Visit note: mapping and patrol operator, first meeting

The customer surveys land and patrols power lines from about forty depots, with its own crews and workshop. It wants an electric fixed-wing drone that takes off and lands vertically, because few sites have a strip. It will take 120 a year.

What they need:
- Payload 2.5 kg, carried through 4 g pulls. Usually it is a mapping camera that looks straight down, up to 125 mm wide and 65 mm deep with its lens, with an ISO 1222 tripod socket. Some sensor heads are bulkier. All take 12 V.
- Two and a half hours in the air without payload. Patrol speed is 20 m/s, loaded or not.
- Take-off mass no more than 14 kg with payload.
- It must fly on two of the packs the crews already own: 22.8 V, 25 Ah, 210 × 92 × 68 mm, 2.4 kg each.
- Depot pads allow 2.4 m of span and 1.5 m of length, with the rotors in any position.
- For the van it comes apart by hand, without tools, and no piece is larger than 1.5 × 1.0 m.
- Rain and dust to IP54, and days of 40 °C in full sun.
- Crews pay for what they break. A propeller, a motor or the landing gear must be changed at the roadside with hand tools, in 15 minutes.

They expect to pay about €15,000 without camera or packs, so it should leave our works at €7,500 or less.

We are a light fabrication shop. We have no laminating room, and this volume will not pay for hardened moulds.

---

**1. What the flight asks for**

The two packs in series give 45.6 V and 1,140 Wh. Hovering at 14 kg takes about 2.6 kW, so a plain multirotor would land after 1,140 / 2,600 h = 26 minutes. A wing must carry the cruise.

The load cases are hover at 14 kg (137 N), a 4 g pull (549 N on the airframe, 98 N on the payload) and the lift rotors at full power, singly or together.

**2. Separate lift and cruise drives, and no tail**

Tilting rotors would save a motor or two, but add pivots and moving leads for the crews to repair. I use four fixed lift rotors and one pusher.

The rotors stand 860 apart across and 930 along. With 406 mm propellers the length is 930 + 406 = 1,336 mm. A tail of 150 chord, 20 clear behind the discs, would make it 1,506 and miss the pad. So the wing is swept and tailless, with two elevons and winglets. The rear discs clear the trailing edge by about 21 mm.

**3. A shell without laminate or hard moulds**

A printed shell would need many joints. Sheet formed over one-sided tools gives large smooth skins cheaply, so price and volume settle on 1 mm ABS.

- The body's frame is 3 mm birch plywood, slotted together, with an aluminium firewall at the tail.
- The wing's ribs and rear webs are ABS, to grow with the skins in the sun.
- The spar is 3 mm 7075 aluminium. Of the ribs, only the two beside the boom are bonded to it; it slides in the others.
- Printed nylon strips make the leading edges lap joints.

**4. Wings that slide off**

A 25 × 1.2 main tube takes bending and a 12 × 1 rear tube takes twist, both 7075, in phenolic sleeves. Each wing panel has about a third of the plan area. At 4 g that is 180 N acting 0.36 m out, or 65 N m. The tube's modulus is 510 mm³, so it sees about 130 MPa, against a yield of about 500.

A grooved pin snaps behind a sprung button. The connector mates blind, and floats 0.8 mm so that it carries no load.

**5. Booms as wiring ducts**

Each boom is a 22 × 1 tube of 7075, clamped at two places 164 apart. A rotor lifts 34 N in hover at 650 W, so at its motor's full 1,400 W it gives about 34 × (1,400 / 650)^⅔ = 57 N. The weakest section is the 12 mm slot for the boom's plug: with both rotors at full power, 20 N m over 183 mm³ is about 110 MPa. One front rotor alone twists the wing's root by 57 N × 0.477 m = 27 N m, so the rear tube, 104 behind the main one, takes 260 N. Whether it bears that, and how far it bends, is still to be worked out.

The lift controllers lie inside the tube, which cools them. The clamp bolts tighten on aluminium sleeves, not on plastic.

**6. Five drives and two elevons**

- Lift rotors: 650 W each in hover. At about 6,800 rpm (712 rad/s) that is at most 0.91 N m, against 1.0 rated and 1.9 peak. Direct drive, two ball bearings, no reducer.
- Pusher: at a lift-to-drag ratio of 12, 14 kg needs about 11.5 N. At 24 m/s and 65% efficiency that is 425 W, or about 0.5 N m at 8,000 rpm, against 0.6 rated. Direct drive.
- Elevons: full dynamic pressure at 30 m/s on 0.0257 m², acting 29 mm behind the hinge, gives 0.4 N m. The servo's 0.7 N m through a 15 arm and a 30 horn gives 1.4. Neutral is the worst position, because the arm's lever shortens to either side.

**7. Payload in the belly, packs under the hatch**

The packs lie ahead of the main tube. The payload hangs behind it, 65 mm aft of the middle of the rotors, so the balance moves little with or without it. The payload plate hangs on four rubber dampers. It leaves 81 mm above a glass window, enough for the camera. Bulkier heads hang through the opening, with the cover off.

**8. Legs that crews can change**

Three aluminium blades stand on the ground. The two main ones rake forward against nosing over, and the tail one rakes aft to guard the pusher. They have no springs, which keeps them cheap and flat but asks for level automatic landings.

**9. Power, leads and air data**

- A power board joins the packs. It feeds each wing through an 80 A fuse and the pusher through 40 A, so a short in one branch leaves the others alive.
- The packs are in series, so if either cuts out, all five motors stop, and without servos 14 kg would fall uncontrolled. A backup of 7.4 V and 0.8 Ah on the nose deck keeps autopilot and servos alive for a glide. With losses they draw at most 28 W, so 80% of its 5.9 Wh lasts 10 minutes. A glide from 120 m, at a ratio of 12 and 24 m/s, takes one.
- Wing leads run from the board through the root connector, behind the spar, and down through a plug into the boom.
- One hose from the nose probe and one from each of two static ports reach the air-data module.
- Bought: motors, propellers, controllers, servos, connectors, backup battery, autopilot, radio, satellite receiver and fasteners.

**Making**

- Skins and hatch: formed ABS, trimmed on a router. The tools pull one way, so no skin has an undercut.
- Ribs, bulkheads, spar, legs and most plates: laser-cut flat, except the ABS ribs and rear webs, which are routed because a laser melts them. Slots and tabs set the places of the body's frame. Only the payload plate is bent.
- Winglets, elevons, belly cover, lid frames, pylons and hardpoints: nylon powder printing, which follows the curved skins without tools. Hollow pieces need holes for the powder.
- Motor mounts, saddles and caps: milled 6061, each split at the tube's axis.
- Booms, joiners and their sleeves: sawn tube. Booms and body sleeves are drilled in jigs.
- Probe, latch pins and buttons: turned.

**Assembly**

1. Slot the body frame together and bond it into the lower skin. Tape the backup to the nose deck and lay the harness, then bond on the upper skin.
2. Fit the power board, autopilot and payload plate through the openings, the joiners from the side and the pusher drive from behind.
3. Thread the ribs onto each spar, add hardpoints and sleeves, and close the wing. Then fit elevon, servo and pylon.
4. Slide the wings on. Wire each boom on the bench, plug it in, and clamp it under the wing with its leg.
5. Strap in the packs and shut the hatch. Propellers go on last.

**Service**

- A lift propeller has two screws, a main leg four and the tail leg two.
- A lift motor comes away with its mount after the four screws of the mount's cap. Its leads end in bullet plugs.
- The pusher motor comes off outside on its plate, once the controller has been lifted to reach the plugs.
- The servo comes out on its cover.

**Check against the brief**

- Payload at 4 g: to be tested. The plate sees about 130 MPa and yields at 190; dampers and deck are not proved.
- Camera: met, with 81 mm of depth and 130 mm between the screw heads. A slot in the plate's flange takes the screw for its ISO 1222 socket. A socket in the bay's roof gives 12 V.
- Packs: met. The bay is 216 mm long for packs of 210, and its opening 194 wide for the pair's 189.
- Endurance: to be tested. With 20 Ah used, 2 Ah of it in hover, 18 Ah are left for cruise. At 12 kg that takes 9.8 N × 20 m/s / 65% = 300 W, or 6.8 A with the electronics, so I expect about 2.6 hours. The ratio of 12 is assumed: below 11.4 this is missed, and drag or mass must come down.
- 20 m/s: to be tested empty, missed with full payload. At 14.5 kg it would need a lift coefficient of 0.9, too near the stall, so it flies at 24 m/s. Question to the customer: will 24 m/s do loaded, or must the plan area grow from 0.64 m² to (24 / 20)² = 1.44 times that? The extra 0.28 m², in two 1 mm skins, weighs about 0.6 kg before any ribs.
- 14 kg: missed on the present estimate. The budget is 10.7 kg ready to fly, 13.2 loaded. Adding up the pieces and cables gives about 12.05, the backup's 50 g included, so about 14.55 loaded. Skins, frame, tubes and fittings together must lose 0.55 kg, plus what the link, the deeper cover, the taller legs and any parachute or larger wing add, and be proved again.
- Pad: met, 2.10 m span and 1.34 m length.
- Van: met. A button pressed by hand frees each wing. A wing with its boom is 1.34 × 0.87 m, the body with its joiners 0.90 × 0.80 m.
- IP54: to be tested with the belly cover on, missed with bulkier heads, which leave the bay open. They need a deeper cover on the same seal. Its depth waits for their sizes, and must leave ground clearance: the belly stands only 96 above the pad.
- 40 °C in sun: to be tested. The lift motors may reach 130 °C inside. How warm packs and electronics get in the closed hull must be worked out first.
- Repairs in 15 minutes: to be tested.
- €7,500: not costed, which must be done before release. One-sided tools, flat laser-cut parts and stock drives serve it.

Weak spots still open:
- The pusher clears the ground by only 4 mm, so its controller parks the blades before landing. In a glide on the backup it has no power to do so, and the blades may strike. Taller legs are to be drawn with the deeper cover.
- The ABS shell is much less stiff than a laminate. The wing's twist and flutter speed have yet to be calculated.
- The backup drives no motor and no radio. If a pack cuts out in cruise, the autopilot glides down alone, which is to be tested; in hover 14 kg still fall, so crews must keep everyone at least as far from the pad as the drone is high. That doesn't remove the hazard: a fast-opening parachute, and its mass, must be looked into before release.
One more, which must go first:
- Cutting the power from outside is missed. The arming switch is only a signal. Pulling a pack's plug isolates the motors, but until the switch disarms the drone, the backup keeps the servos live and the autopilot armed. A pack plugged back in could then start a rotor, so crews must disarm first. That plug lies under the screwed hatch, among the rotors, so a pull-out link beside the switch, in reach from ahead of the wing, must open the main lead before anyone touches a propeller. Still to be worked out are its sealed socket in the curved skin, and a way from there to the power board for two 6.5 mm leads that carry up to 154 A.

The model that follows lacks the link, the deeper cover, the taller legs and the lighter build. Next:
1. Put the speed question: its answer sets the wing's area and mass, and the wing tools wait for it. Ask for the sizes of the bulkier heads too.
2. Draw and test the link, the deeper cover and the taller legs, and test the backup: release waits for all four.
3. Reach 14 kg with them. Release waits for this too.
4. Also before release, work out the rear tube's strength and bending, the wing's twist and flutter speed, the heat in the hull and the cost, and look into the parachute.

design.py (build123d, millimetres) builds the pieces and their assembly, and ends with product, the parts list, where each made piece names the folder of its shop programs. Part 1 of 5:

FILE: design.py
"""VTOL flying wing. x runs out along the left wing, y aft from the tip of the nose probe, z up from the floor.
Skins, ribs and bulkheads are drawn on the aircraft's own stations, as on a loft floor."""

import math
from bisect import bisect
from collections import namedtuple
from functools import cache

from build123d import *


# ---- Loft lines ----
# Station x, leading edge, trailing edge, parting, crown, belly, depth of the trailing edge above and below, fullness aft,
# and how far washout and reflex each raise the trailing edge.
Row = namedtuple("Row", "x lead trail parting crown belly above below full washout reflex", defaults=(0, 0))
SEAM_X, SEAM_GAP, TIP_X = 205, 0.3, 1015
BODY_ROWS = [
    Row(0, 10, 735, 154, 241, 97, 16, 31, 2.4),
    Row(20, 22, 735, 154, 240, 98, 13, 25, 2.3),
    Row(45, 62, 735, 155, 237, 101, 4, 8, 1.9),
    Row(80, 135, 735, 159, 231, 110, 1.4, 1.4, 1.2),
    Row(120, 222, 712, 165, 221, 125, 1.3, 1.3, 0.7),
    Row(160, 298, 684, 170, 210, 138, 1.2, 1.2, 0.3),
    Row(SEAM_X, 343, 678, 173, 200, 147, 1.1, 1.1, 0),
]
TIP_ROW = Row(TIP_X, 670, 850, 180, 191, 168, 1.1, 1.1, 0, 9, 6)  # the chord, and the washout and reflex that trim the wing
ROOT_X, LOFT_X = SEAM_X + SEAM_GAP, SEAM_X + 28  # the body is lofted past the seam, so that it runs fair into the wing
UP, DOWN = 1, -1
SKIN = 1
PLY = 3
RIB, LIGHT_RIB = 3, 2  # the wing's ribs are of the skins' ABS, so that both grow alike in the sun
BOND, PLAY, PANEL_GAP = 0.15, 0.2, 0.5  # bond line, play in slots, gap round lids
LINING = SKIN + BOND  # depth of all that is bonded under a skin
STEEP_LINING = SKIN + 0.04  # where a square edge meets a steep skin, and the wedge between them holds the adhesive
M2_CLEAR, M25_CLEAR, M3_CLEAR, M4_CLEAR, PILOT = 2.4, 2.9, 3.4, 4.5, 1.8  # clearance holes; the pilot for a 2.2 tapping screw
NOSE_STRIP, NOSE_LAP, NOSE_STRIP_X = 0.9, 10, 604  # wall, lap under each skin and joint in the wing

# Winglet: distance along its spine, leading edge, trailing edge
WINGLET_ROWS = [(0, 670, 850, 11.5), (10, 674, 852, 11), (38, 692, 864, 7), (120, 726, 868, 5.5), (175, 752, 866, 4), (195, 768, 865, 3.2), (203, 782, 864, 2.4)]
WINGLET_RUN, WINGLET_BEND, WINGLET_LEAN, WINGLET_SPIGOT, WINGLET_UNTWIST = 10, 18, 1.5, 12, 120

# ---- Body frame
NOSE_BLOCK_HALF, NOSE_BLOCK_BEHIND, NOSE_BLOCK_END = 10, 2.5, 40
NOSE_BULKHEAD_Y, FRONT_BULKHEAD_Y, MAIN_BULKHEAD_Y, REAR_BULKHEAD_Y = 112, 242, 485, 624
WEB_X, WEB_TO, TAIL_WEB_X = 117, 690, 28
BODY_RIB_X = SEAM_X - PLY / 2
HALVING_Z, SILL_Z = 168, 186  # where webs and bulkheads are halved; the main bulkhead's edge under the hatch
TRAY_Z, TRAY_HALF, TRAY_NOSE_HALF, TAB = 124, 99, 60, 24
DRAIN, KEEL_DRAIN_Y, LIMBER = 3, (456, 632), 8  # drains at the hull's low points, and the notch that leads water to them under a bulkhead
NOSE_DECK_Z, NOSE_DECK_HALVES = 162, (40, 90)
DECK_Y, DECK_ENDS, DECK_TABS, SHORT_TAB = 539, (487, 615), (525, 583), 14
TAIL_TABS_Z, FIREWALL_NOTCH_Z = (140, 185), 161
TAIL_Y = BODY_ROWS[0].trail
FIREWALL, FIREWALL_HALF, FIREWALL_WINDOW = 6, 58, 26
MOTOR_PLATE, MOTOR_PLATE_HALF, PLATE_SCREWS = 3, 33, [(x, z) for x in (-26, 26) for z in (141, 156)]
TUBE_Z, MAIN_TUBE_Y, REAR_TUBE_Y = 173.5, 502, 606
MAIN_TUBE, MAIN_WALL, REAR_TUBE, REAR_WALL = 25, 1.2, 12, 1
SLEEVE_WALL, SLEEVE_PLAY, LEAD_IN = 1, 0.2, (0.6, 5)
MAIN_SLEEVE, REAR_SLEEVE = (d + SLEEVE_PLAY + 2 * SLEEVE_WALL for d in (MAIN_TUBE, REAR_TUBE))
DECK_Z = TUBE_Z + MAIN_SLEEVE / 2 + BOND  # the deck lies on the main sleeve
LOCK_WIDTH, LOCK_WALL, LOCK_BOSS, LOCK_LEAN, REAR_LOCK_X, LOCK_INSERT, LOCK_SCREW = 10, 1.8, 6, 20, 69, 4, 8  # a set screw in each keeps the joiners centred
PLUG_Y, PLUG_FLANGE, PLUG_SHELL, PLUG_BACK, PLUG_PITCH, PLUG_SIGNALS = 560, (52, 16, 2), (32, 11), 10, 11, 13
PLUG_SCREW_X, PLUG_RECESS, PLUG_NOSE, PLUG_TAPER, PLUG_FLOAT, FLOAT_BUSH, FLOAT_COLLAR = 21.5, 2, 8, 1.5, 0.8, (3.6, 2.1), (7, 0.6)
PLUG_FRAME, PLUG_SPIGOT, PLUG_BOSS = (63, 26, 5), (56.4, 20.4, 2), 11

# ---- Lids
HATCH_HALF, HATCH_BROW, HATCH_SHOULDER, HATCH_END, HATCH_R = 104, 185, 258, 612, 18
BELLY_SIZE, BELLY_Y, BELLY_R = (174, 114), 554.5, 15
PAYLOAD_Y, WINDOW, WINDOW_Z, WINDOW_LEDGE, WINDOW_WALL = 555, (58, 2), 97, 2, 2.5
LEDGE, FLANGE, LEDGE_THICK, BOSS_GAP = 7, 8, 2.4, 0.1
FOAM, SEAL = 4, 2.6  # the seal as sold, and the gap that it is squeezed into
BELLY_COVER, BELLY_BOSS, BELLY_RIM_DEPTH, BELLY_RIM_INSET = 2, 9, 10, LEDGE + 1
LID_WASHER, WASHER_SQUEEZED = 1, 0.8  # rubber seals the lids' screw holes, and keeps the screws from shaking loose
FRAME_DEPTH = SKIN + SEAL + LEDGE_THICK
HATCH_BOSS, BROW_SCREW_HEAD = 11, (11, 1.6)
THUMB_SCREWS = [(s * x, y) for x, y in ((HATCH_HALF - 14, HATCH_END - 14), (HATCH_HALF - 13, 505)) for s in (-1, 1)]
BROW_SCREWS = [(s * (HATCH_HALF - 13), 254) for s in (-1, 1)]  # ahead of the packs, which lift out between these and the thumb screws
HATCH_SCREWS = THUMB_SCREWS + BROW_SCREWS
BELLY_SCREWS = [(x, BELLY_Y + y) for x in (-74, 74) for y in (-44, 44)]  # in the corners, where the payload plate passes between their bosses
TONGUE_WIDTH, TONGUE_LAP, TONGUE_RAMP, TONGUE_FOOT, TONGUE_ROOT, LEDGE_CHAMFER = 24, 5, (7, 3), 18, 3, (2.5, 0.8)
RIM, RIM_DEPTHS, RIM_INSET, RIM_BROW_HALF, RIM_BARS_Y = 3, (11, 6), LEDGE + 2, 81, (266, 340, 415)  # its depths over the packs, and over the board
SWITCH_AT, SWITCH_D, SWITCH_LENGTH, SWITCH_HEAD, SWITCH_OUTLET = (-140, 465), 12, 14, (15, 1.5), 11  # on the right shoulder, reached from ahead of the wing, clear of all five discs
SWITCH_LEAD_HOLE, SWITCH_LEAD_Z = 6, 206

# ---- Nose probe ----
NOSE_Y, NOSE_Z = BODY_ROWS[0].lead, BODY_ROWS[0].parting
PROBE_D, PROBE_BORE, PROBE_NIPPLE, PROBE_LENGTH, NIPPLE_LENGTH = 6, 2, 4, 44, 8
COLLAR_D, COLLAR, HOLDER_D, HOLDER_BORE, HOLDER_LENGTH, NOTCH, NOTCH_PLAY = 11, 2, 8, 6.1, 30, 7, 1.5
STATIC_AT, STATIC_D, STATIC_FLANGE, STATIC_LENGTH, HOSE, HOSE_X = (40, 210), 6, (11, 1.5), 10, 5, 34  # a flush static port each side of the keel

# ---- Wing latch ----
LATCH_X, LATCH_Y, LATCH_Z, BUTTON_D, BUTTON_TOP = 193, 455, 177, 8, 204
BUTTON_BODY, BUTTON_FOOT, BUTTON_SHOULDER, BUTTON_EYE, BUTTON_TRAVEL = 10, 165, 194, 6.5, 1.7
GUIDE_Z, GUIDE_PIN, GUIDE_LENGTH = 170, 2, 20
PIN_D, PIN_NECK, PIN_HEAD, PIN_PLAY, PIN_COLLAR, PIN_STUD, PIN_THREAD = 5, 3, 6, 0.3, (10, SEAL - SEAM_GAP), 11, 9
HOUSING_WIDTH, HOUSING_BACK, HOUSING_FOOT, HOUSING_PLAY, DRAIN_Z = 20, 15, 154, 0.6, 158.5
SPRING_D, SPRING_WIRE, SPRING_FITTED, SPRING_FREE = 7, 0.7, 8, 11

# ---- Boom ----
BOOM_X, BOOM_Z, BOOM_D, BOOM_WALL = 430, 129, 22, 1
ROTOR_Y, ROTOR_CANT = (25, 955), 2
MOUNT_R, MOUNT_HALF, MOUNT_BACK, MOUNT_EDGE, MOUNT_SEAT, SPLIT = 21, 12.5, 44, 8, 22, 0.2
MOUNT_ROOM_R, MOUNT_ROOM, MOUNT_CORNER, MOUNT_HEAD_Z = 16.5, 10, 4.5, 6
MOUNT_SCREWS = [(x, y) for x in (-15.5, 15.5) for y in (28, 38.5)]
MOUNT_DRAINS, BOOM_DRAIN_Y = [(x, 12) for x in (-11, 11)], (78, 146)  # in the cap's floor, and in the boom at both ends of each controller
MOTOR_PCD, SHAFT_HOLE, LEAD_HOLE, LEAD_AT = 25, 10, 10, 15.5  # four M3 on 25, the usual motor base
DOWEL, DOWEL_HOLE, CROSS_PIN, SADDLE_PIN, CROSS_PIN_Y = 3, 3.03, 32, 6, 33.25  # pins that clock the mounts and the boom
SADDLE_PIN_HOLE = 2.98  # reamed under size, so that it grips its m6 pin
PIN_SLOT, PIN_SLOT_FLOORS = (37, 4), (1.52, 1.8)  # in the mount, which it clocks, and in the cap, which must shut on the tube
BUSH_BORE, BUSH_FLANGE, BUSH_LENGTH = 8, (12, 1), 2.4
MOTOR_SCREWS = [(x * MOTOR_PCD / math.sqrt(8), y * MOTOR_PCD / math.sqrt(8)) for x in (-1, 1) for y in (-1, 1)]
BOOM_LENGTH = ROTOR_Y[1] - ROTOR_Y[0] - 2 * MOUNT_SEAT
DUCT_Y, DUCT_SLOT = 589, (28, 12)
BOOM_PLUG, BOOM_SOCKET, BOOM_FLANGE, BOOM_SOCKET_Z, BOOM_SCREW_Y = (26, 10.6, 10), 8, (42, 2), 146, 17.5
CLAMP_Y, SADDLE_LENGTH, CAP_LENGTHS, CLAMP_WIDTH, CLAMP_HEIGHT, BOLT_X = (476, 640), 24, (24, 12), 40, 14.5, 15
CAP_SEAT, CAP_EAR, CAP_CORNER, CAP_COUNTERBORE = 6, 6, 4.5, 7.5
MOUNT_TAP, MOUNT_COUNTERBORE, SADDLE_TAP, TAP_RUNOUT = 7, 5, 7, 2  # depths of thread, and drilled beyond them
PYLON_Z = BOOM_Z + CLAMP_HEIGHT
PYLON_FROM, PYLON_TO, PYLON_WAIST, PYLON_SKIRT, PYLON_WALL = 456, 676, 24, 134, 1.6
SHIELD, SHIELD_TOP, SHIELD_SCREWS = 1.5, 156, [(7.5, 148.5), (9.5, 143.5), (12, 138.5)]
HARDPOINT, NUT_PLATE, NUT_PLATE_Z, HARDPOINT_CHEEK = 20, (39, 12, 6), 167, 8
BOLT_SLEEVE, BOLT_SLEEVE_WALL = 8, 1.5  # from saddle to nut plate, so that the bolts tighten on metal
LEG, LEG_PAD, LEG_TOP, LEG_SCREW_Y, LEG_SCREW_Z = 3, 3, 143, 7, 137
FOOT_Y, FOOT, LEG_KNEE, LEG_KNEE_R = 360, 12, (484, 119), 30
TAIL_LEG, TAIL_LEG_Y, TAIL_LEG_TOP, TAIL_LEG_SCREW_Z, TAIL_LEG_WIDTHS, TAIL_LEG_RAKE = 2, 690, 130, 106, (34, 22), 40
SOCKET_SIZE, SOCKET_Z = (10, 46), (100, 133)

ROOT_FACE = SEAM_X + SEAL  # the root rib lies back under the skins by the room for its gasket
ROOT_GASKET, ROOT_GASKET_Y, ROOT_GASKET_R, ROOT_GASKET_INSET = 5, (481, 621), 8, 0.2  # its width, ends and corners, and how far it lies inside the ribs' edges
ROOT_RIB_X, INNER_RIB_X, ELEVON_RIB_X, MIDDLE_RIB_X = ROOT_FACE + RIB / 2, 310, 556.5, 790
BOOM_RIB_X = (BOOM_X - (CLAMP_WIDTH + RIB) / 2, BOOM_X + (CLAMP_WIDTH + RIB) / 2)
TIP_RIB_X = TIP_X - WINGLET_SPIGOT - LIGHT_RIB / 2
SPAR, SPAR_CAP, SPAR_TENON, SPAR_ENDS = 3, 6, 16, ((228, 527), (TIP_RIB_X + 5, 714))  # it stands out through the tip rib by more than the skins grow
SHOE_LENGTH, SHOE_WALL = 10, 3
SPAR_SLOT_X, SPAR_SLOT_LENGTH = (252, 288, 340, 380, 483, 525, 590, 632, 674, 716, 758, 825, 870, 915, 960), 32
SPAR_DEPTH, SPAR_PAD, SPAR_PAD_X = LINING + 3, (80, 3.2), (268, 359, 504, 615, 731, 843, 948)  # foam tape ties it to the skins, which grow more in the sun
RIB_RIM, LOOM_HOLE, SERVO_LEAD_HOLE, LOOM_BEHIND = 7, 15, 10, 19
MIDDLE_RIB_WINDOWS, TIP_RIB_WINDOWS = (610, 638, 685, 708), (690, 735, 760)
BAY_X = (ELEVON_RIB_X + LIGHT_RIB / 2, TIP_RIB_X - LIGHT_RIB / 2)
HINGE_CHORD, ELEVON_GAP, ELEVON_WALL, COVE, COVE_R = 0.74, 2, 0.9, 6, 1.6
HINGE_WIRE, HINGE_EYE, HINGE_STATIONS, HINGE_REACH, BRACKET, BRACKET_R = 2, 2.03, (25, 134, 285, 435), 15, 2, 3.5
BRACKET_NECK, BRACKET_HEAD, HINGE_TILT = 4, (2, 8), 2.5
HINGE_SLOTS = (5, 2.6, 5, 5)  # the one beside the horn locates the elevon; the others float by more than its print can shrink
WIRE_BORE, WIRE_WAY, WIRE_FUNNEL, WIRE_OUT, WIRE_SCREW, HINGE_BLOCK = 2.4, 2.8, (5, 2.5), 51, (126.5, 6), 14  # the wire draws out under the winglet
HORN_X, HORN, HORN_EYE, HORN_ROOT, HORN_R = 675, 2, (-6, -30), (3, 19, 3), 3.5
SERVO_AT, SERVO_ARM, SERVO_ARM_LEAN, SERVO_TRAVEL = (-50, -4), 15, 14, 50
SERVO_CASE, SERVO_CENTRE, SERVO_EARS = (34, 30, 10), (-22, 8), [(-43, 8), (-12, -11)]
SERVO_LID, SERVO_COVER, SERVO_LID_AT, SERVO_SLOT, SERVO_LEDGE = (70, 45), 2.5, (-18, -46.5), (12, 35), 2.5
SERVO_LID_SCREWS = [(x, y) for x in (-30.5, 30.5) for y in (-18, 18)]
CLEVIS_LENGTH, CLEVIS_D, CLEVIS_THREAD, ROD_LENGTH = 15, 5, 6, 30
PIVOT, PIVOT_THREAD, PIVOT_BUSH, BUSH_GRIP = (2, 4), (1.6, 2.5), 3.5, 0.04  # the shoulder screw's plain shank and its thread; the bush in each eye, and its oversize
CLEVIS_HALF = PIVOT[1] - (HORN + PLAY) / 2

# ---- Drives ----
# Diameter, length, stack from and to, slots, magnets.
Motor = namedtuple("Motor", "d length stack slots poles")
LIFT_MOTOR, CRUISE_MOTOR = Motor(50, 26, (7.5, 21.5), 24, 28), Motor(42, 40, (9, 30), 12, 14)
MOTOR_SHAFT, MOTOR_BEARING, MOTOR_FOOT, MOTOR_HUB = 6, (13, 5), (2.5, 5), 5.5  # 686 bearings
MOTOR_HUB_R, MOTOR_HUB_GAP = 11, 0.5  # the bell's hub, and the room round it where it dips into the stack
LIFT_BLADE = [(8, 14), (25, 20), (50, 31), (80, 35), (120, 30), (160, 22), (190, 14), (203, 6)]  # radius, chord
CRUISE_BLADE = [(6, 13), (22, 17), (45, 22), (70, 23), (95, 20), (120, 15), (135, 10), (142, 6)]
LIFT_PITCH, LIFT_HUB, PROP_SCREW_X, PROP_PLATE = 150, (24, 5), 7.5, 2
CRUISE_PITCH, CRUISE_HUB, PUSHER_Z, PUSHER_PARKED, PUSHER_STUD = 254, (20, 10), 146, 43, 21
BLADE_CAMBER = 0.04  # of the chord
LIFT_ESC, LIFT_ESC_Y, BULLET, LIFT_BULLET_Y, CRUISE_BULLET_Y = (19.6, 56), 112, (5, 24), 60, 696  # the lift controllers lie in the booms, under the rotors
CRUISE_ESC, CRUISE_ESC_Y, SINK, SINK_FINS, GASKET = (26, 56, 16), 676, (42, 78, 2), (9, 1.5, 3.3, 64, 8), (1, 0.8)  # fins: count, thickness, pitch, length, height
SINK_SEAT, SINK_FRAME, SINK_OPENING, SINK_SCREWS = (44, 76, 0.6), 9, (28, 66), [(x, y) for x in (-17.8, 17.8) for y in (-33, 33)]

# ---- Electrics
VOLTS, PHASE_LEAD = 45.6, 3.4  # 14 AWG in silicone
PACK, PACK_GAP, PACK_PLAY, STRAP, STRAP_Y = (92, 210, 68), 5, 6, (20, 1.2), (335, 440)
PACK_X, PACK_Y = (PACK[0] + PACK_GAP) / 2, MAIN_BULKHEAD_Y - (PLY + PACK[1]) / 2
PACK_OUTLET, PACK_OUTLET_Y, PACK_LEAD = (30, 20, 12), 385, 6.5  # 8 AWG in silicone
BOARD, BOARD_THICK, BOARD_CORNER, SPACER, PILLAR = (150, 98), 2, 3, 8, 6  # the spacers hold the battery plugs 5 clear of the packs, which vary and swell
AUTOPILOT, AUTOPILOT_Y, PAD = (54, 39, 15.5), -30, 3
AUTOPILOT_PORT, AUTOPILOT_PORTS = 6, [*((AUTOPILOT[0] / 2, y) for y in (0, 6.5, 13)), *((x, AUTOPILOT[1] / 2) for x in (5, 17))]
SHELF_HOLES = [(x, y) for y in (-14.5, 14.5) for x in (-31.5, 31.5)]
PILLAR_HOLES = [(x, AUTOPILOT_Y + y) for x, y in SHELF_HOLES]  # the front two are nutted to the board
BOARD_SCREWS = [(s * x, y) for x, y in ((70, -25), (70, 44), (31.5, 44)) for s in (-1, 1)]
SPACER_HOLES = PILLAR_HOLES[2:] + BOARD_SCREWS
# Two-pole connectors that lie on the board: width, height, length of socket and of plug, pitch and hole of the pins, and how far these lie behind the mouth.
Connector = namedtuple("Connector", "width height socket plug pitch hole reach")
QS8, XT90, XT60 = Connector(27, 13, 19, 22, 14, 6, 13), Connector(22, 11, 21, 14, 10.9, 4.5, 16), Connector(16, 8, 16, 8, 7.2, 3, 12)
PACK_SOCKETS, WING_SOCKETS, CRUISE_SOCKET, CONTACT_GRIP = [(-51, -39), (51, -39)], [(56, 12), (-56, 12)], (0, 38), 0.04
AVIONICS_HEADER, SERVO_HEADERS, RADIO_HEADER, PAYLOAD_HEADER = (-44, 34), [(-45, 2.5), (-45, 9.7)], (-45, 17), (-45, 24.2)
BOARD_Z = DECK_Z + PLY + SPACER
SHELF, SHELF_THICK, SHELF_Z = (71, 41), 2, BOARD_Z + BOARD_THICK + PILLAR
DAMPER, DAMPER_NECK, DAMPER_CORE, DAMPER_TOP, DAMPER_FLANGE, REBOUND, DAMPER_X, DAMPER_Y = 14, 9, 6, 4.5, 1.5, 5, 69, 15
DAMPERS = [(x, y) for x in (-DAMPER_X, DAMPER_X) for y in (-DAMPER_Y, DAMPER_Y)]
KEEPER_WALL, KEEPER_PLAY, KEEPER_LIFT, KEEPER_SCREW_X = 1.6, 0.5, 1, 4.5
KEEPER_SCREWS = [(x + u, PAYLOAD_Y) for x in (DAMPER_X, -DAMPER_X) for u in (-KEEPER_SCREW_X, KEEPER_SCREW_X)]
PAYLOAD_SOCKET_AT, PAYLOAD_SOCKET_D, PAYLOAD_SOCKET_FLANGE, PAYLOAD_SOCKET_LENGTH = (-89, 576), 10, (13, 3), 7
PAYLOAD_PLATE, PAYLOAD_FLANGE, PAYLOAD_BEND, PAYLOAD_WINDOWS = (152, 66, 2), (50, 44), 2, ((-38, 0), (38, 0))
CAMERA_SCREW, CAMERA_PIN, CAMERA_SLOT = 6.6, (14, 5), (26, 16)  # ISO 1222: 1/4-20 screw and the pin beside it; the slot's depth under the plate, and its length
GNSS, GNSS_AT = (50, 14), (0, 200)
BACKUP, BACKUP_AT, BACKUP_HEADER = (30, 55, 14), (51, 211), (68, -15)  # on the nose deck, and where its lead meets the power board
RADIO, RADIO_AT = (30, 42, 12), (-97, 509)  # on the main deck, 300 from the GNSS receiver
RADIO_SLOTS, RADIO_WELL, RADIO_FAN = (5, 1.5, 6), 22, (20, 8, 7, 0.8)  # between its fins: count, width, depth; its fan: diameter, hub, blades, their thickness
AIRSPEED, AIRSPEED_AT = (18, 25, 10), (0, 138)
ANTENNA, ANTENNA_Y, ANTENNA_FOOT, ANTENNA_GUIDE, ANTENNA_WAY, COAX = (4, 120), 785, 56, 10, 8, 1.8  # one stands upright in each winglet, its foot so far along the spine

ON_FLOOR = (Align.CENTER, Align.CENTER, Align.MIN)
HANGING = (Align.CENTER, Align.CENTER, Align.MAX)


# ---- The outer surface ----
def faired(rows, x, first=None, last=None):
    """The row at x, on fair curves through the given rows that never overshoot them."""
    rates = [[(v - u) / (b[0] - a[0]) for u, v in zip(a, b)] for a, b in zip(rows, rows[1:])]
    between = [[2 * p * q / (p + q) if p * q > 0 else 0 for p, q in zip(a, b)] for a, b in zip(rates, rates[1:])]
    slopes = [first or rates[0], *between, last or rates[-1]]
    k = min(bisect([r[0] for r in rows], x), len(rows) - 1) - 1
    h = rows[k + 1][0] - rows[k][0]
    t = (x - rows[k][0]) / h
    return [(1 + 2 * t) * (1 - t) ** 2 * a + t * (1 - t) ** 2 * h * p + t * t * (3 - 2 * t) * b + t * t * (t - 1) * h * q
            for a, b, p, q in zip(rows[k], rows[k + 1], slopes[k], slopes[k + 1])]


@cache
def row(x):
    """The body is level at its middle and blends into the straight taper of the wing."""
    root = BODY_ROWS[-1]
    taper = [(b - a) / (TIP_X - SEAM_X) for a, b in zip(root, TIP_ROW)]
    if abs(x) >= SEAM_X:
        return Row(*(a + s * (abs(x) - SEAM_X) for a, s in zip(root, taper)))
    return Row(*faired(BODY_ROWS, abs(x), [1] + [0] * (len(root) - 1), taper))


def aerofoil(w, depth, edge, full=0):
    """Half thickness at w, the root of the share of the chord."""
    def swell(v):
        return v * (1 - v * v) * (1 + full * v * v)
    crest = math.sqrt(2 / (3 * (1 - full) + math.sqrt(9 * (1 - full) ** 2 + 20 * full)))
    return (depth - edge * crest ** 4) * swell(w) / swell(crest) + edge * w ** 4


def rise(r, w):
    """How far the section's middle line lies above its leading edge."""
    return r.washout * w ** 2 + r.reflex * w ** 8


def outside(x, w, side):
    r = row(x)
    depth, edge = (r.crown - r.parting, r.above) if side == UP else (r.parting - r.belly, r.below)
    return r.lead + (r.trail - r.lead) * w * w, r.parting + rise(r, w) + side * aerofoil(w, depth, edge, r.full)


def under(x, w, side, depth):
    """y and z of the surface that lies depth under the outside."""
    y, z = outside(x, w, side)
    wy, wz = (b - a for a, b in zip(outside(x, w - 0.0001, side), outside(x, w + 0.0001, side)))
    xy, xz = ((b - a) / 0.02 for a, b in zip(outside(x - 0.01, w, side), outside(x + 0.01, w, side)))
    ny, nz = side * wz / math.hypot(wy, wz), -side * wy / math.hypot(wy, wz)
    reach = depth * math.hypot(1, xy * ny + xz * nz)
    return y + reach * ny, z + reach * nz


def solve(short, a, b):
    """Where short() stops being true, between a and b."""
    for _ in range(26):
        middle = (a + b) / 2
        a, b = (middle, b) if short(middle) else (a, middle)
    return middle


def station(x, y, side, depth=0):
    return solve(lambda w: under(x, w, side, depth)[0] < y, 0, 1.1)


def height(x, y, side, depth=0):
    return under(x, station(x, y, side, depth), side, depth)[1]


def chord_y(x, share):
    return row(x).lead + share * (row(x).trail - row(x).lead)


def middle_z(x, y):
    return (height(x, y, UP) + height(x, y, DOWN)) / 2


def room(x, y, depth=LINING):
    """Clear height between the skins."""
    return height(x, y, UP, depth) - height(x, y, DOWN, depth)


def nose_lap(x):
    """Where the strip behind the leading edge ends."""
    return row(x).lead + NOSE_LAP * math.hypot(1, row(x + 0.5).lead - row(x - 0.5).lead)


def seat(x, y, side, depth=0):
    """A place on the skin, or depth under it, with its z pointing outward."""
    along_x = Vector(1, 0, height(x + 0.5, y, side) - height(x - 0.5, y, side))
    along_y = Vector(0, 1, height(x, y + 0.5, side) - height(x, y - 0.5, side))
    out = along_x.cross(along_y).normalized() * side
    return Location(Plane(Vector(x, y, height(x, y, side)) - out * depth, x_dir=along_x, z_dir=out))


def steps(a, b, count):
    return [a + (b - a) * i / count for i in range(count + 1)]


def spline(points):
    return Edge.make_spline([Vector(p) for p in points], parameters=list(range(len(points))))


def contour(x, side, depth, front=None, back=None):
    """The section's curve at x, from the leading edge or y = front to the trailing edge or y = back."""
    a, b = station(x, front, side, depth) if front else 0, station(x, back or row(x).trail, side, depth)
    return spline([(x, *under(x, w, side, depth)) for w in steps(a, b, 20)])


def closed(curve, *corners):
    """A curve, closed from its end to its start by straight lines through the corners."""
    points = [curve @ 1, *map(Vector, corners), curve @ 0]
    return Wire([curve, *(Edge.make_line(p, q) for p, q in zip(points, points[1:]))])


def band(a, b):
    return Wire([a, Edge.make_line(a @ 1, b @ 1), b, Edge.make_line(b @ 0, a @ 0)])


def stations(x0, x1):
    """The wing is ruled from end to end; the body needs a section every 7 mm."""
    return [x0, x1] if x0 >= SEAM_X else steps(x0, x1, 2 * round((x1 - x0) / 14))


def lofted(sections):
    return Solid.make_loft(sections, ruled=len(sections) == 2)


@cache
def shell(side, x0, x1):
    """A whole skin. Its nose ends in the land, one sheet high, that trimming leaves."""
    sections = []
    for x in stations(x0, x1):
        parting = row(x).parting
        land = outside(x, solve(lambda w: side * (outside(x, w, side)[1] - parting) < SKIN, 0, 0.3), side)[0]
        outer, inner, heel = contour(x, side, 0, land), contour(x, side, SKIN), Vector(x, land, parting)
        sections.append(Wire([outer, Edge.make_line(outer @ 1, inner @ 1), inner, Edge.make_line(inner @ 0, heel), Edge.make_line(heel, outer @ 0)]))
    return lofted(sections)


@cache
def layer(side, near, far, x0, x1, front=0.05, back=0.92):
    """What lies between two depths under the outside, over these shares of the chord."""
    return lofted([band(*(contour(x, side, d, chord_y(x, front), chord_y(x, back)) for d in (near, far))) for x in stations(x0, x1)])


def bed(side, depth, x0, x1, front, back, level):
    """What lies between the surface at that depth and the plane z = level."""
    return lofted([closed(contour(x, side, depth, front, back), (x, back, level), (x, front, level)) for x in steps(x0, x1, round((x1 - x0) / 6))])


def prism(sketch):
    """An outline in plan, drawn up through the whole aircraft."""
    with BuildPart() as part:
        extrude(sketch, amount=300, dir=(0, 0, 1))
    return part.part


def twin(place, flat=False):
    """The same place on the other side, for a piece that is symmetric about its XZ plane, or about XY if flat."""
    plane = Plane(place)
    origin, x, z = (Vector(-v.X, v.Y, v.Z) for v in (plane.origin, plane.x_dir, plane.z_dir))
    return Location(Plane(origin, x_dir=x, z_dir=-z if flat else z))


def pair(*places, flat=False):
    """The places on the left side, then those on the right."""
    return [*places, *(twin(place, flat) for place in places)]


def mirrored(left):
    with BuildPart() as part:
        mirror(left, about=Plane.YZ)
    return part.part


# ---- Places that follow from the lines ----
HINGE_ENDS = [Vector(x, chord_y(x, HINGE_CHORD), middle_z(x, chord_y(x, HINGE_CHORD))) for x in (BAY_X[0] + ELEVON_GAP, BAY_X[1] - ELEVON_GAP)]
HINGE_WAY = (HINGE_ENDS[1] - HINGE_ENDS[0]).normalized()
HINGE_SWEEP = math.degrees(math.atan2(HINGE_WAY.Y, HINGE_WAY.X))
HINGE_AFT = Vector(0, 0, 1).cross(HINGE_WAY).normalized().rotate(Axis((0, 0, 0), HINGE_WAY), HINGE_TILT)
HINGE = Location(Plane(HINGE_ENDS[0], x_dir=HINGE_WAY, z_dir=HINGE_WAY.cross(HINGE_AFT)))
HORN_STATION = (HORN_X - HINGE_ENDS[0].X) / HINGE_WAY.X
LINKAGE = HINGE * Pos(HORN_STATION, 0, 0)
SERVO = LINKAGE * Pos(0, *SERVO_AT)
SERVO_PLAN = Pos(LINKAGE.position.X, LINKAGE.position.Y) * Rot(0, 0, HINGE_SWEEP) * Pos(*SERVO_LID_AT)
ARM_EYE = (SERVO_AT[0] - SERVO_ARM * math.sin(math.radians(SERVO_ARM_LEAN)), SERVO_AT[1] - SERVO_ARM * math.cos(math.radians(SERVO_ARM_LEAN)))
ACROSS = Location(Plane.YZ)  # stands a flat piece up across the span
ATHWART = Location(Plane.XZ)  # stands a flat piece up across the length
SPAR_SWEEP = math.atan2(SPAR_ENDS[1][1] - SPAR_ENDS[0][1], SPAR_ENDS[1][0] - SPAR_ENDS[0][0])
SPAR_PLACE = Pos(*SPAR_ENDS[0]) * Rot(0, 0, math.degrees(SPAR_SWEEP)) * ATHWART
REAR_WEB_PLACE = HINGE * Pos(0, -HINGE_REACH - PLY / 2, 0) * ATHWART
WIRE_LOCK = HINGE * Pos(WIRE_SCREW[0], 0, 0) * Rot(180, 0, 0)
SINK_PLACE = seat(0, CRUISE_ESC_Y, UP, -SINK_SEAT[2])
STATIC_PORTS = [seat(s * STATIC_AT[0], STATIC_AT[1], DOWN) for s in (1, -1)]
KEEL_DRAINS = [seat(0, y, DOWN) for y in KEEL_DRAIN_Y]
BOLT_SPOTS = [(BOOM_X + x, y) for y in CLAMP_Y for x in (-BOLT_X, BOLT_X)]
LEG_SCREWS = [(y + u, LEG_SCREW_Z) for y in CLAMP_Y for u in (-LEG_SCREW_Y, LEG_SCREW_Y)]


def hinge_at(x):
    return HINGE_ENDS[0] + HINGE_WAY * ((x - HINGE_ENDS[0].X) / HINGE_WAY.X)


def spar_y(x):
    return SPAR_ENDS[0][1] + (x - SPAR_ENDS[0][0]) * math.tan(SPAR_SWEEP)


def spar_edge(x, side):
    return Vector(x, spar_y(x), height(x, spar_y(x), side, SPAR_DEPTH))


def spar_pad(x, side):
    """On the spar's edge, with z toward the skin."""
    along = spar_edge(x + SPAR_PAD[0] / 2, side) - spar_edge(x - SPAR_PAD[0] / 2, side)
    return Location(Plane(spar_edge(x, side), x_dir=along, z_dir=along.cross(Vector(0, 0, side)).cross(along)))


def loom_at(x):
    """Where the wing's cables run, behind the spar."""
    return x, spar_y(x) + LOOM_BEHIND, middle_z(x, spar_y(x) + LOOM_BEHIND)


def servo_screws(depth=0):
    spots = [(SERVO_PLAN * Pos(x, y)).position for x, y in SERVO_LID_SCREWS]
    return [seat(p.X, p.Y, DOWN, depth) for p in spots]


# ---- Outlines in plan ----
def hatch_plan(grow=0):
    half, end = HATCH_HALF + grow, HATCH_END + grow
    with BuildSketch() as plan:
        with BuildLine():
            EllipticalCenterArc((0, HATCH_SHOULDER), half, HATCH_SHOULDER - HATCH_BROW + grow, start_angle=180, arc_size=180)
            FilletPolyline((half, HATCH_SHOULDER), (half, end), (-half, end), (-half, HATCH_SHOULDER), radius=HATCH_R + grow)
        make_face()
    return plan.sketch


def belly_plan(grow=0):
    with BuildSketch() as plan:
        with Locations((0, BELLY_Y)):
            RectangleRounded(*(size + 2 * grow for size in BELLY_SIZE), BELLY_R + grow)
    return plan.sketch


def belly_rim_plan(grow=0):
    """It follows the seal and goes round each screw's boss."""
    with BuildSketch() as plan:
        add(belly_plan(grow - BELLY_RIM_INSET))
        with Locations(BELLY_SCREWS):
            Circle(BELLY_BOSS - grow, mode=Mode.SUBTRACT)
    return plan.sketch


def notch_plan(grow=0):
    with BuildSketch() as plan:
        with Locations((0, NOSE_Y)):
            SlotOverall(2 * (NOTCH + grow), HOLDER_D + 2 * (NOTCH_PLAY + grow), rotation=90)
    return plan.sketch


def servo_plan(grow=0):
    with BuildSketch() as plan:
        with Locations(SERVO_PLAN):
            RectangleRounded(*(size + 2 * grow for size in SERVO_LID), 5 + grow)
    return plan.sketch


def sink_plan(grow=0):
    with BuildSketch() as plan:
        with Locations((0, CRUISE_ESC_Y)):
            RectangleRounded(*(size + 2 * grow for size in SINK_SEAT[:2]), 4 + grow)
    return plan.sketch


def bay_plan():
    """The elevon's bay in the wing skins."""
    with BuildSketch() as plan:
        with BuildLine():
            front = [(x, hinge_at(x).Y - COVE) for x in BAY_X]
            back = [(x, TIP_ROW.trail + 20) for x in BAY_X]
            FilletPolyline(back[0], *front, back[1], radius=COVE_R)
            Line(back[1], back[0])
        make_face()
    return plan.sketch


# ---- Skins ----
def body_shell(side):
    """A body skin, cut to width at the seams and notched at the nose for the probe."""
    with BuildPart() as part:
        add(shell(side, -LOFT_X, LOFT_X))
        Box(2 * SEAM_X, 4 * TAIL_Y, 4 * NOSE_Z, mode=Mode.INTERSECT)
        add(prism(notch_plan()), mode=Mode.SUBTRACT)
    return part.solid().fix()


def make_upper_body_skin():
    with BuildPart() as part:
        add(body_shell(UP))
        add(prism(hatch_plan(PANEL_GAP)), mode=Mode.SUBTRACT)
        add(prism(sink_plan(PANEL_GAP)), mode=Mode.SUBTRACT)
        with Locations([(x, LATCH_Y, BUTTON_TOP) for x in (-LATCH_X, LATCH_X)]):
            Cylinder(BUTTON_D / 2 + PANEL_GAP, 30, mode=Mode.SUBTRACT)
        with Locations(seat(*SWITCH_AT, UP)):
            Cylinder((SWITCH_D + PLAY) / 2, 10, mode=Mode.SUBTRACT)
    return part.part


def make_lower_body_skin():
    with BuildPart() as part:
        add(body_shell(DOWN))
        add(prism(belly_plan(PANEL_GAP)), mode=Mode.SUBTRACT)
        with BuildSketch():
            with Locations((0, TAIL_LEG_Y)):
                SlotOverall(SOCKET_SIZE[1] + 2 * PANEL_GAP, SOCKET_SIZE[0] + 2 * PANEL_GAP, rotation=90)
        extrude(amount=NOSE_Z, mode=Mode.SUBTRACT)
        with Locations(STATIC_PORTS):
            Cylinder((STATIC_D + PLAY) / 2, 10, mode=Mode.SUBTRACT)
        with Locations(KEEL_DRAINS):
            Cylinder(DRAIN / 2, 10, mode=Mode.SUBTRACT)
    return part.part


def make_hatch():
    with BuildPart() as part:
        add(shell(UP, -LOFT_X, LOFT_X))
        add(prism(hatch_plan()), mode=Mode.INTERSECT)
        with Locations([seat(*at, UP) for at in HATCH_SCREWS]):
            Cylinder(M4_CLEAR / 2, 10, mode=Mode.SUBTRACT)
    return part.part


def make_belly_cover():
    """The camera looks down through a level window in its middle."""
    r = WINDOW[0] / 2
    with BuildSketch() as rim:  # it stands in the frame's opening, and holds the whole edge on the seal between the screws
        add(belly_rim_plan())
        add(belly_rim_plan(-RIM), mode=Mode.SUBTRACT)
    with BuildPart() as collar:
        with Locations((0, PAYLOAD_Y, WINDOW_Z)):
            Cylinder(r + WINDOW_WALL, 20, align=ON_FLOOR)
        add(body_layer(DOWN, BELLY_COVER / 2, 30), mode=Mode.SUBTRACT)
    with BuildPart() as part:
        add(body_layer(DOWN, 0, BELLY_COVER))
        add(prism(belly_plan()), mode=Mode.INTERSECT)
        add(body_layer(DOWN, BELLY_COVER / 2, BELLY_COVER + BELLY_RIM_DEPTH) & prism(rim.sketch))
        add(collar.part)
        with Locations((0, PAYLOAD_Y, WINDOW_Z)):
            Cylinder(r + WINDOW_WALL - 1, WINDOW[1] + WINDOW_LEDGE, align=ON_FLOOR)
            Cylinder(r - WINDOW_LEDGE, 60, mode=Mode.SUBTRACT)
            Cylinder(r + BOND, 2 * WINDOW[1], mode=Mode.SUBTRACT)
        with Locations([seat(*at, DOWN) for at in BELLY_SCREWS]):
            Cylinder(M3_CLEAR / 2, 10, mode=Mode.SUBTRACT)
    return part.part


@cache
def make_left_upper_skin():
    with BuildPart() as part:
        add(shell(UP, ROOT_X, TIP_X))
        add(prism(bay_plan()), mode=Mode.SUBTRACT)
    return part.part


@cache
def make_left_lower_skin():
    with BuildPart() as part:
        add(shell(DOWN, ROOT_X, TIP_X))
        add(prism(bay_plan()), mode=Mode.SUBTRACT)
        add(prism(servo_plan(PANEL_GAP)), mode=Mode.SUBTRACT)
        with BuildSketch():
            with Locations(BOLT_SPOTS):
                Circle(BOLT_SLEEVE / 2 + PLAY)
            with Locations((BOOM_X, DUCT_Y)):
                Circle(LOOM_HOLE / 2 + 1)
        extrude(amount=TIP_ROW.parting, mode=Mode.SUBTRACT)
    return part.part


def make_right_upper_skin():
    return mirrored(make_left_upper_skin())


def make_right_lower_skin():
    return mirrored(make_left_lower_skin())


@cache
def nose_strip(x0, x1):
    """Both skins are bonded over it, so that the leading edge is a lap joint."""
    sections, inside = [], LINING + NOSE_STRIP
    for x in stations(x0, x1):
        back = nose_lap(x)
        fronts = [solve(lambda y: room(x, y, depth) < 2, under(x, 0, UP, depth)[0], back) for depth in (LINING, inside)]
        (a, d), (b, c) = ([contour(x, side, depth, front, back) for side in (UP, DOWN)] for depth, front in zip((LINING, inside), fronts))
        sections.append(Wire([a, Edge.make_line(a @ 1, b @ 1), b, Edge.make_line(b @ 0, c @ 0), c, Edge.make_line(c @ 1, d @ 1), d, Edge.make_line(d @ 0, a @ 0)]))
    with BuildPart() as part:
        add(lofted(sections))
    return part.part


def make_left_body_strip():
    return nose_strip(NOSE_BLOCK_HALF + BOND, SEAM_X - PLY - BOND)


def make_left_inner_strip():
    return nose_strip(ROOT_FACE + RIB + BOND, NOSE_STRIP_X - BOND)


def make_left_outer_strip():
    return nose_strip(NOSE_STRIP_X, TIP_RIB_X - LIGHT_RIB / 2 - BOND)


def make_right_body_strip():
    return mirrored(make_left_body_strip())


def make_right_inner_strip():
    return mirrored(make_left_inner_strip())


def make_right_outer_strip():
    return mirrored(make_left_outer_strip())


def winglet_spine(s):
    """x, z and slope at s along the winglet's spine, which runs out, round the bend and up."""
    turn = min(max(s - WINGLET_RUN, 0) / WINGLET_BEND, math.radians(90 - WINGLET_LEAN))
    climb = max(s - WINGLET_RUN - WINGLET_BEND * turn, 0)
    x = TIP_X + PLAY + min(s, WINGLET_RUN) + WINGLET_BEND * math.sin(turn) + climb * math.cos(turn)
    z = (TIP_ROW.crown + TIP_ROW.belly) / 2 + WINGLET_BEND * (1 - math.cos(turn)) + climb * math.sin(turn)
    return x, z, turn


def antenna_place():
    x, z, _ = winglet_spine(ANTENNA_FOOT)
    return Pos(x, ANTENNA_Y, z) * Rot(0, WINGLET_LEAN, 0)


def winglet_section(s, wall=0):
    _, lead, trail, half = faired(WINGLET_ROWS, s)
    x, z, turn = winglet_spine(s)
    twist, curves = (1 + math.cos(math.pi * min(s / WINGLET_UNTWIST, 1))) / 2, []
    for side in (UP, DOWN):
        points = []
        for w in steps(0.2, 0.93, 12) if wall else steps(0, 1, 12):
            t = side * (aerofoil(w, half, TIP_ROW.above) - wall)
            points.append((x - t * math.sin(turn), lead + (trail - lead) * w * w, z + twist * rise(TIP_ROW, w) + t * math.cos(turn)))
        curves.append(points)
    if wall:
        return band(*map(spline, curves))
    return closed(spline(curves[0][::-1] + curves[1][1:]))


def core_between(x0, x1, depth, front, back):
    """What lies inside, depth under both surfaces, between y = front(x) and y = back(x)."""
    return lofted([band(*(contour(x, side, depth, front(x), back(x)) for side in (UP, DOWN))) for x in steps(x0, x1, 4)])


@cache
def make_left_winglet():
    """The antenna goes in from below with its lead beside it, through a guide and up to a stop; the slot that lets it in stays open as the winglet's drain."""
    length, inner = WINGLET_ROWS[-1][0], TIP_X - WINGLET_SPIGOT + BOND
    with BuildPart() as hollow:
        add(lofted([winglet_section(s, SKIN) for s in steps(3, length - 13, 36)]))
        with Locations(HINGE * ACROSS):
            Cylinder(WIRE_WAY / 2 + SKIN, 1200, mode=Mode.SUBTRACT)  # leaves a guide for the hinge wire
        with Locations([antenna_place() * Pos(0, 0, z) for z in (ANTENNA_GUIDE, ANTENNA[1])]):
            Box(3 * ANTENNA_GUIDE, ANTENNA_GUIDE, ANTENNA_GUIDE, mode=Mode.SUBTRACT)
    with BuildPart() as part:
        add(lofted([winglet_section(s) for s in steps(0, length, 40)]))
        add(core_between(inner, TIP_X + 1, LINING, lambda x: chord_y(x, 0.04), lambda x: chord_y(x, 0.88)))
        add(hollow.part, mode=Mode.SUBTRACT)
        add(core_between(inner - 1, TIP_X + 5, 3, lambda x: chord_y(x, 0.08), lambda x: chord_y(x, 0.68)), mode=Mode.SUBTRACT)
        with Locations(HINGE * ACROSS):
            Cylinder(WIRE_WAY / 2, 1200, mode=Mode.SUBTRACT)
        with Locations(antenna_place()):
            Cylinder(ANTENNA[0] / 2 + BOND, ANTENNA[1], align=ON_FLOOR, mode=Mode.SUBTRACT)
        with BuildSketch(Plane(antenna_place())):
            SlotOverall(ANTENNA_WAY, ANTENNA[0] + 3 * PLAY, rotation=90)
        extrude(amount=-ANTENNA_FOOT, mode=Mode.SUBTRACT)
    return part.part


def make_right_winglet():
    return mirrored(make_left_winglet())


def elevon_section(x, wall=0):
    """The wing's tail behind the hinge, with a round nose."""
    hinge = hinge_at(x)
    upper, lower = (contour(x, side, wall, hinge.Y + 1, row(x).trail - 10 * wall) for side in (UP, DOWN))
    nose = hinge - Vector(0, (upper @ 0 - hinge).length, 0)
    return Wire([upper, Edge.make_line(upper @ 1, lower @ 1), lower, Edge.make_three_point_arc(lower @ 0, nose, upper @ 0)])

@cache
def make_left_elevon():
    """Hollow, with a block and a rib at each hinge. A funnel leads the wire into each block, and a set screw locks it beside the horn."""
    x0, x1 = (end.X for end in HINGE_ENDS)
    ends = [0, *HINGE_STATIONS, (HINGE_ENDS[1] - HINGE_ENDS[0]).length]
    with BuildPart() as cells:
        add(lofted([elevon_section(x0 + 1.5, ELEVON_WALL), elevon_section(x1 - 1.5, ELEVON_WALL)]))
        with Locations([HINGE * Pos(s, 0, 0) for s in HINGE_STATIONS]):
            Box(1.2, 200, 60, mode=Mode.SUBTRACT)
            with Locations((0, -8, 0)):
                Box(HINGE_BLOCK, 30, 60, mode=Mode.SUBTRACT)
        with Locations(HINGE * Pos(WIRE_SCREW[0], -8, 0)):
            Box(HINGE_BLOCK, 28, 60, mode=Mode.SUBTRACT)
        with Locations(LINKAGE * Pos(0, 3, 0)):
            Box(HORN + 5, 2 * HORN_ROOT[1], 60, mode=Mode.SUBTRACT)
    with BuildPart() as part:
        add(lofted([elevon_section(x0), elevon_section(x1)]))
        add(cells.part, mode=Mode.SUBTRACT)
        with Locations([HINGE * Pos((a + b) / 2, 0, 0) * ATHWART for a, b in zip(ends, ends[1:])]):
            Cylinder(2.5, 20, align=ON_FLOOR, mode=Mode.SUBTRACT)  # powder escapes
        with Locations(HINGE * ACROSS):
            Cylinder(WIRE_BORE / 2, 1000, mode=Mode.SUBTRACT)
        with Locations([HINGE * Pos(s + HINGE_BLOCK / 2 + PLAY, 0, 0) * ACROSS for s in HINGE_STATIONS]):
            Cone(HINGE_WIRE / 2, WIRE_FUNNEL[0] / 2, WIRE_FUNNEL[1], align=HANGING, mode=Mode.SUBTRACT)
        for s, width in zip(HINGE_STATIONS, HINGE_SLOTS):
            with Locations(HINGE * Pos(s, BRACKET_R + 1 - 10, 0)):
                Box(width, 20, 40, mode=Mode.SUBTRACT)
        with Locations(LINKAGE * Pos(0, (HORN_ROOT[0] + HORN_ROOT[1]) / 2, HORN_ROOT[2])):
            Box(HORN + PLAY, HORN_ROOT[1] - HORN_ROOT[0] + PLAY, 30, align=HANGING, mode=Mode.SUBTRACT)
        with Locations(WIRE_LOCK):
            Cylinder(3.2 / 2, 20, align=ON_FLOOR, mode=Mode.SUBTRACT)
            with Locations((0, 0, HINGE_WIRE)):
                Cylinder(4 / 2, 20, align=ON_FLOOR, mode=Mode.SUBTRACT)
    return part.part


def make_right_elevon():
    return mirrored(make_left_elevon())


# ---- Frames of the lids ----
def body_layer(side, near, far):
    return layer(side, near, far, -WEB_X, WEB_X)


def lid_frame(side, plan, screws, lid, boss, insert):
    """A flange under the skin, a ledge for the seal, and for each screw a boss on which the lid stops."""
    with BuildSketch() as ring:
        add(plan(FLANGE))
        add(plan(-LEDGE), mode=Mode.SUBTRACT)
        with Locations(screws):
            Circle(boss - 2)
    with BuildPart() as part:
        add(body_layer(side, LINING, lid + SEAL + LEDGE_THICK) & prism(ring.sketch))
        add(body_layer(side, 0, lid + SEAL) & prism(plan(PANEL_GAP)), mode=Mode.SUBTRACT)
        with Locations([seat(*at, side, lid + BOSS_GAP) for at in screws]):
            Cylinder(boss / 2, insert[1] + 3, align=HANGING)
            Cylinder((insert[0] + 1) / 2, 2 * insert[1], mode=Mode.SUBTRACT)
            Cylinder((insert[0] + 0.4) / 2, 30, mode=Mode.SUBTRACT)
    return part.part


def under_brow(x, *corners):
    """corners: (y, depth under the outside)."""
    return [(x, y, height(x, y, UP, depth)) for y, depth in corners]


def make_hatch_frame():
    """The ledge is chamfered above and below where the hatch's tongue and seal slide over it."""
    (long, deep), half = LEDGE_CHAMFER, TONGUE_WIDTH / 2 + 3
    with BuildPart() as part:
        add(lid_frame(UP, hatch_plan, HATCH_SCREWS, SKIN, HATCH_BOSS, (4, 8)))
        for face, way in ((SKIN + SEAL, 1), (FRAME_DEPTH, -1)):
            sections = []
            for x in stations(-half, half):
                edge = HATCH_SHOULDER - (HATCH_SHOULDER - HATCH_BROW - LEDGE) * math.sqrt(1 - (x / (HATCH_HALF - LEDGE)) ** 2)
                corners = (edge - 1.3 * long, face - 0.3 * way * deep), (edge + 0.3 * long, face + 1.3 * way * deep), (edge + 0.3 * long, face - 0.3 * way * deep)
                sections.append(Wire.make_polygon(under_brow(x, *corners)))
            add(lofted(sections), mode=Mode.SUBTRACT)
    return part.part


def make_belly_frame():
    return lid_frame(DOWN, belly_plan, BELLY_SCREWS, BELLY_COVER, BELLY_BOSS, (3, 5))


def lid_seal(side, plan, lid):
    """Stuck round the lid's edge, and drawn at its free thickness."""
    with BuildSketch() as ring:
        add(plan(-1))
        add(plan(-LEDGE + 1), mode=Mode.SUBTRACT)
    with BuildPart() as part:
        add(body_layer(side, lid, lid + FOAM) & prism(ring.sketch))
    return part.part


def make_hatch_seal():
    return lid_seal(UP, hatch_plan, SKIN)


def make_belly_seal():
    return lid_seal(DOWN, belly_plan, BELLY_COVER)


def rim_plan(grow=0):
    """It follows the seal and goes round each screw's boss. At the brow it runs inboard of the bosses and behind the tongue, so that the hatch tilts and slides out."""
    with BuildSketch() as plan:
        add(hatch_plan(grow - RIM_INSET))
        with Locations((0, RIM_BARS_Y[0] - grow)):
            Rectangle(4 * HATCH_HALF, HATCH_BROW, align=(Align.CENTER, Align.MAX), mode=Mode.SUBTRACT)
        with Locations((0, RIM_BARS_Y[0])):
            Ellipse(RIM_BROW_HALF + grow, RIM_BARS_Y[0] - HATCH_BROW - RIM_INSET + grow)
        with Locations(THUMB_SCREWS):
            Circle(HATCH_BOSS - grow, mode=Mode.SUBTRACT)
        with Locations((0, HATCH_BROW)):
            Rectangle(TONGUE_WIDTH + 2 * (PANEL_GAP - grow), 2 * (LEDGE + TONGUE_ROOT + TONGUE_FOOT + PANEL_GAP - grow), mode=Mode.SUBTRACT)
    return plan.sketch


def make_hatch_rim():
    """Bonded under the hatch, a closed ring with three cross bars: it holds the whole edge down on the seal between tongue and screws."""
    with BuildSketch() as bars:
        add(rim_plan())
        add(rim_plan(-RIM), mode=Mode.SUBTRACT)
        with Locations([(0, y) for y in RIM_BARS_Y]):
            Rectangle(2 * (HATCH_HALF - RIM_INSET) - RIM, RIM, align=(Align.CENTER, Align.MIN))
    with BuildSketch() as over_board:
        with Locations((0, MAIN_BULKHEAD_Y)):
            Rectangle(2 * HATCH_HALF, HATCH_END - MAIN_BULKHEAD_Y, align=(Align.CENTER, Align.MIN))
    with BuildPart() as part:
        add(body_layer(UP, LINING, LINING + RIM_DEPTHS[0]) & prism(bars.sketch))
        add(body_layer(UP, LINING + RIM_DEPTHS[1], 2 * RIM_DEPTHS[0]) & prism(over_board.sketch), mode=Mode.SUBTRACT)
    return part.part


def make_hatch_tongue():
    """Bonded under the hatch's brow. Its ramp finds the frame's ledge before the seal does, and hooks under it."""
    edge, half = HATCH_BROW + LEDGE, TONGUE_WIDTH / 2
    root, tip, drop = edge + TONGUE_ROOT, edge - TONGUE_LAP - TONGUE_RAMP[0], FRAME_DEPTH + TONGUE_RAMP[1]
    corners = [(root + TONGUE_FOOT, 4), (edge + 6, FRAME_DEPTH + 5), (edge - TONGUE_LAP, FRAME_DEPTH + 3.5), (tip, drop + 1.4), (tip, drop + 0.4),
               (edge - TONGUE_LAP, FRAME_DEPTH + PLAY), (root, FRAME_DEPTH + 2.2)]
    with BuildPart() as part:
        add(lofted([closed(contour(x, UP, LINING, root, root + TONGUE_FOOT), *under_brow(x, *corners)) for x in stations(-half, half)]))
    return part.part


def make_controller_frame():
    """A flat seat that stands just proud of the tail's skin: the cruise controller goes in from outside, with its fins in the air."""
    with BuildPart() as plinth:
        with Locations(SINK_PLACE):
            Box(2 * SINK[0], 2 * SINK[1], SINK_FRAME, align=HANGING)
        add(prism(sink_plan()), mode=Mode.INTERSECT)
    with BuildPart() as part:
        add(layer(UP, LINING, LINING + 2, -2 * TAIL_WEB_X, 2 * TAIL_WEB_X, 0.8, 0.99) & prism(sink_plan(4)))
        add(plinth.part)
        with BuildSketch(Plane(SINK_PLACE)):
            RectangleRounded(*SINK_OPENING, 3)
        extrude(amount=-2 * SINK_FRAME, mode=Mode.SUBTRACT)
        with Locations([SINK_PLACE * Pos(at) for at in SINK_SCREWS]):
            Cylinder(PILOT / 2, 2 * (SINK_FRAME - 1.2), mode=Mode.SUBTRACT)
    return part.part


def servo_layer(near, far):
    return layer(DOWN, near, far, HORN_X - 80, HORN_X + 60, 0.25, 0.8)


@cache
def make_left_servo_frame():
    with BuildSketch() as ring:
        add(servo_plan(4))
        add(servo_plan(-SERVO_LEDGE), mode=Mode.SUBTRACT)
        with Locations([SERVO_PLAN * Pos(x, y) for x, y in SERVO_LID_SCREWS]):
            Circle(4.5)
    with BuildPart() as part:
        add(servo_layer(LINING, SERVO_COVER + LEDGE_THICK) & prism(ring.sketch))
        add(servo_layer(0, SERVO_COVER) & prism(servo_plan(PANEL_GAP)), mode=Mode.SUBTRACT)
        with Locations(servo_screws(SERVO_COVER + 1)):
            Cylinder(3, 7, align=HANGING)
            Cylinder(PILOT / 2, 20, mode=Mode.SUBTRACT)
    return part.part
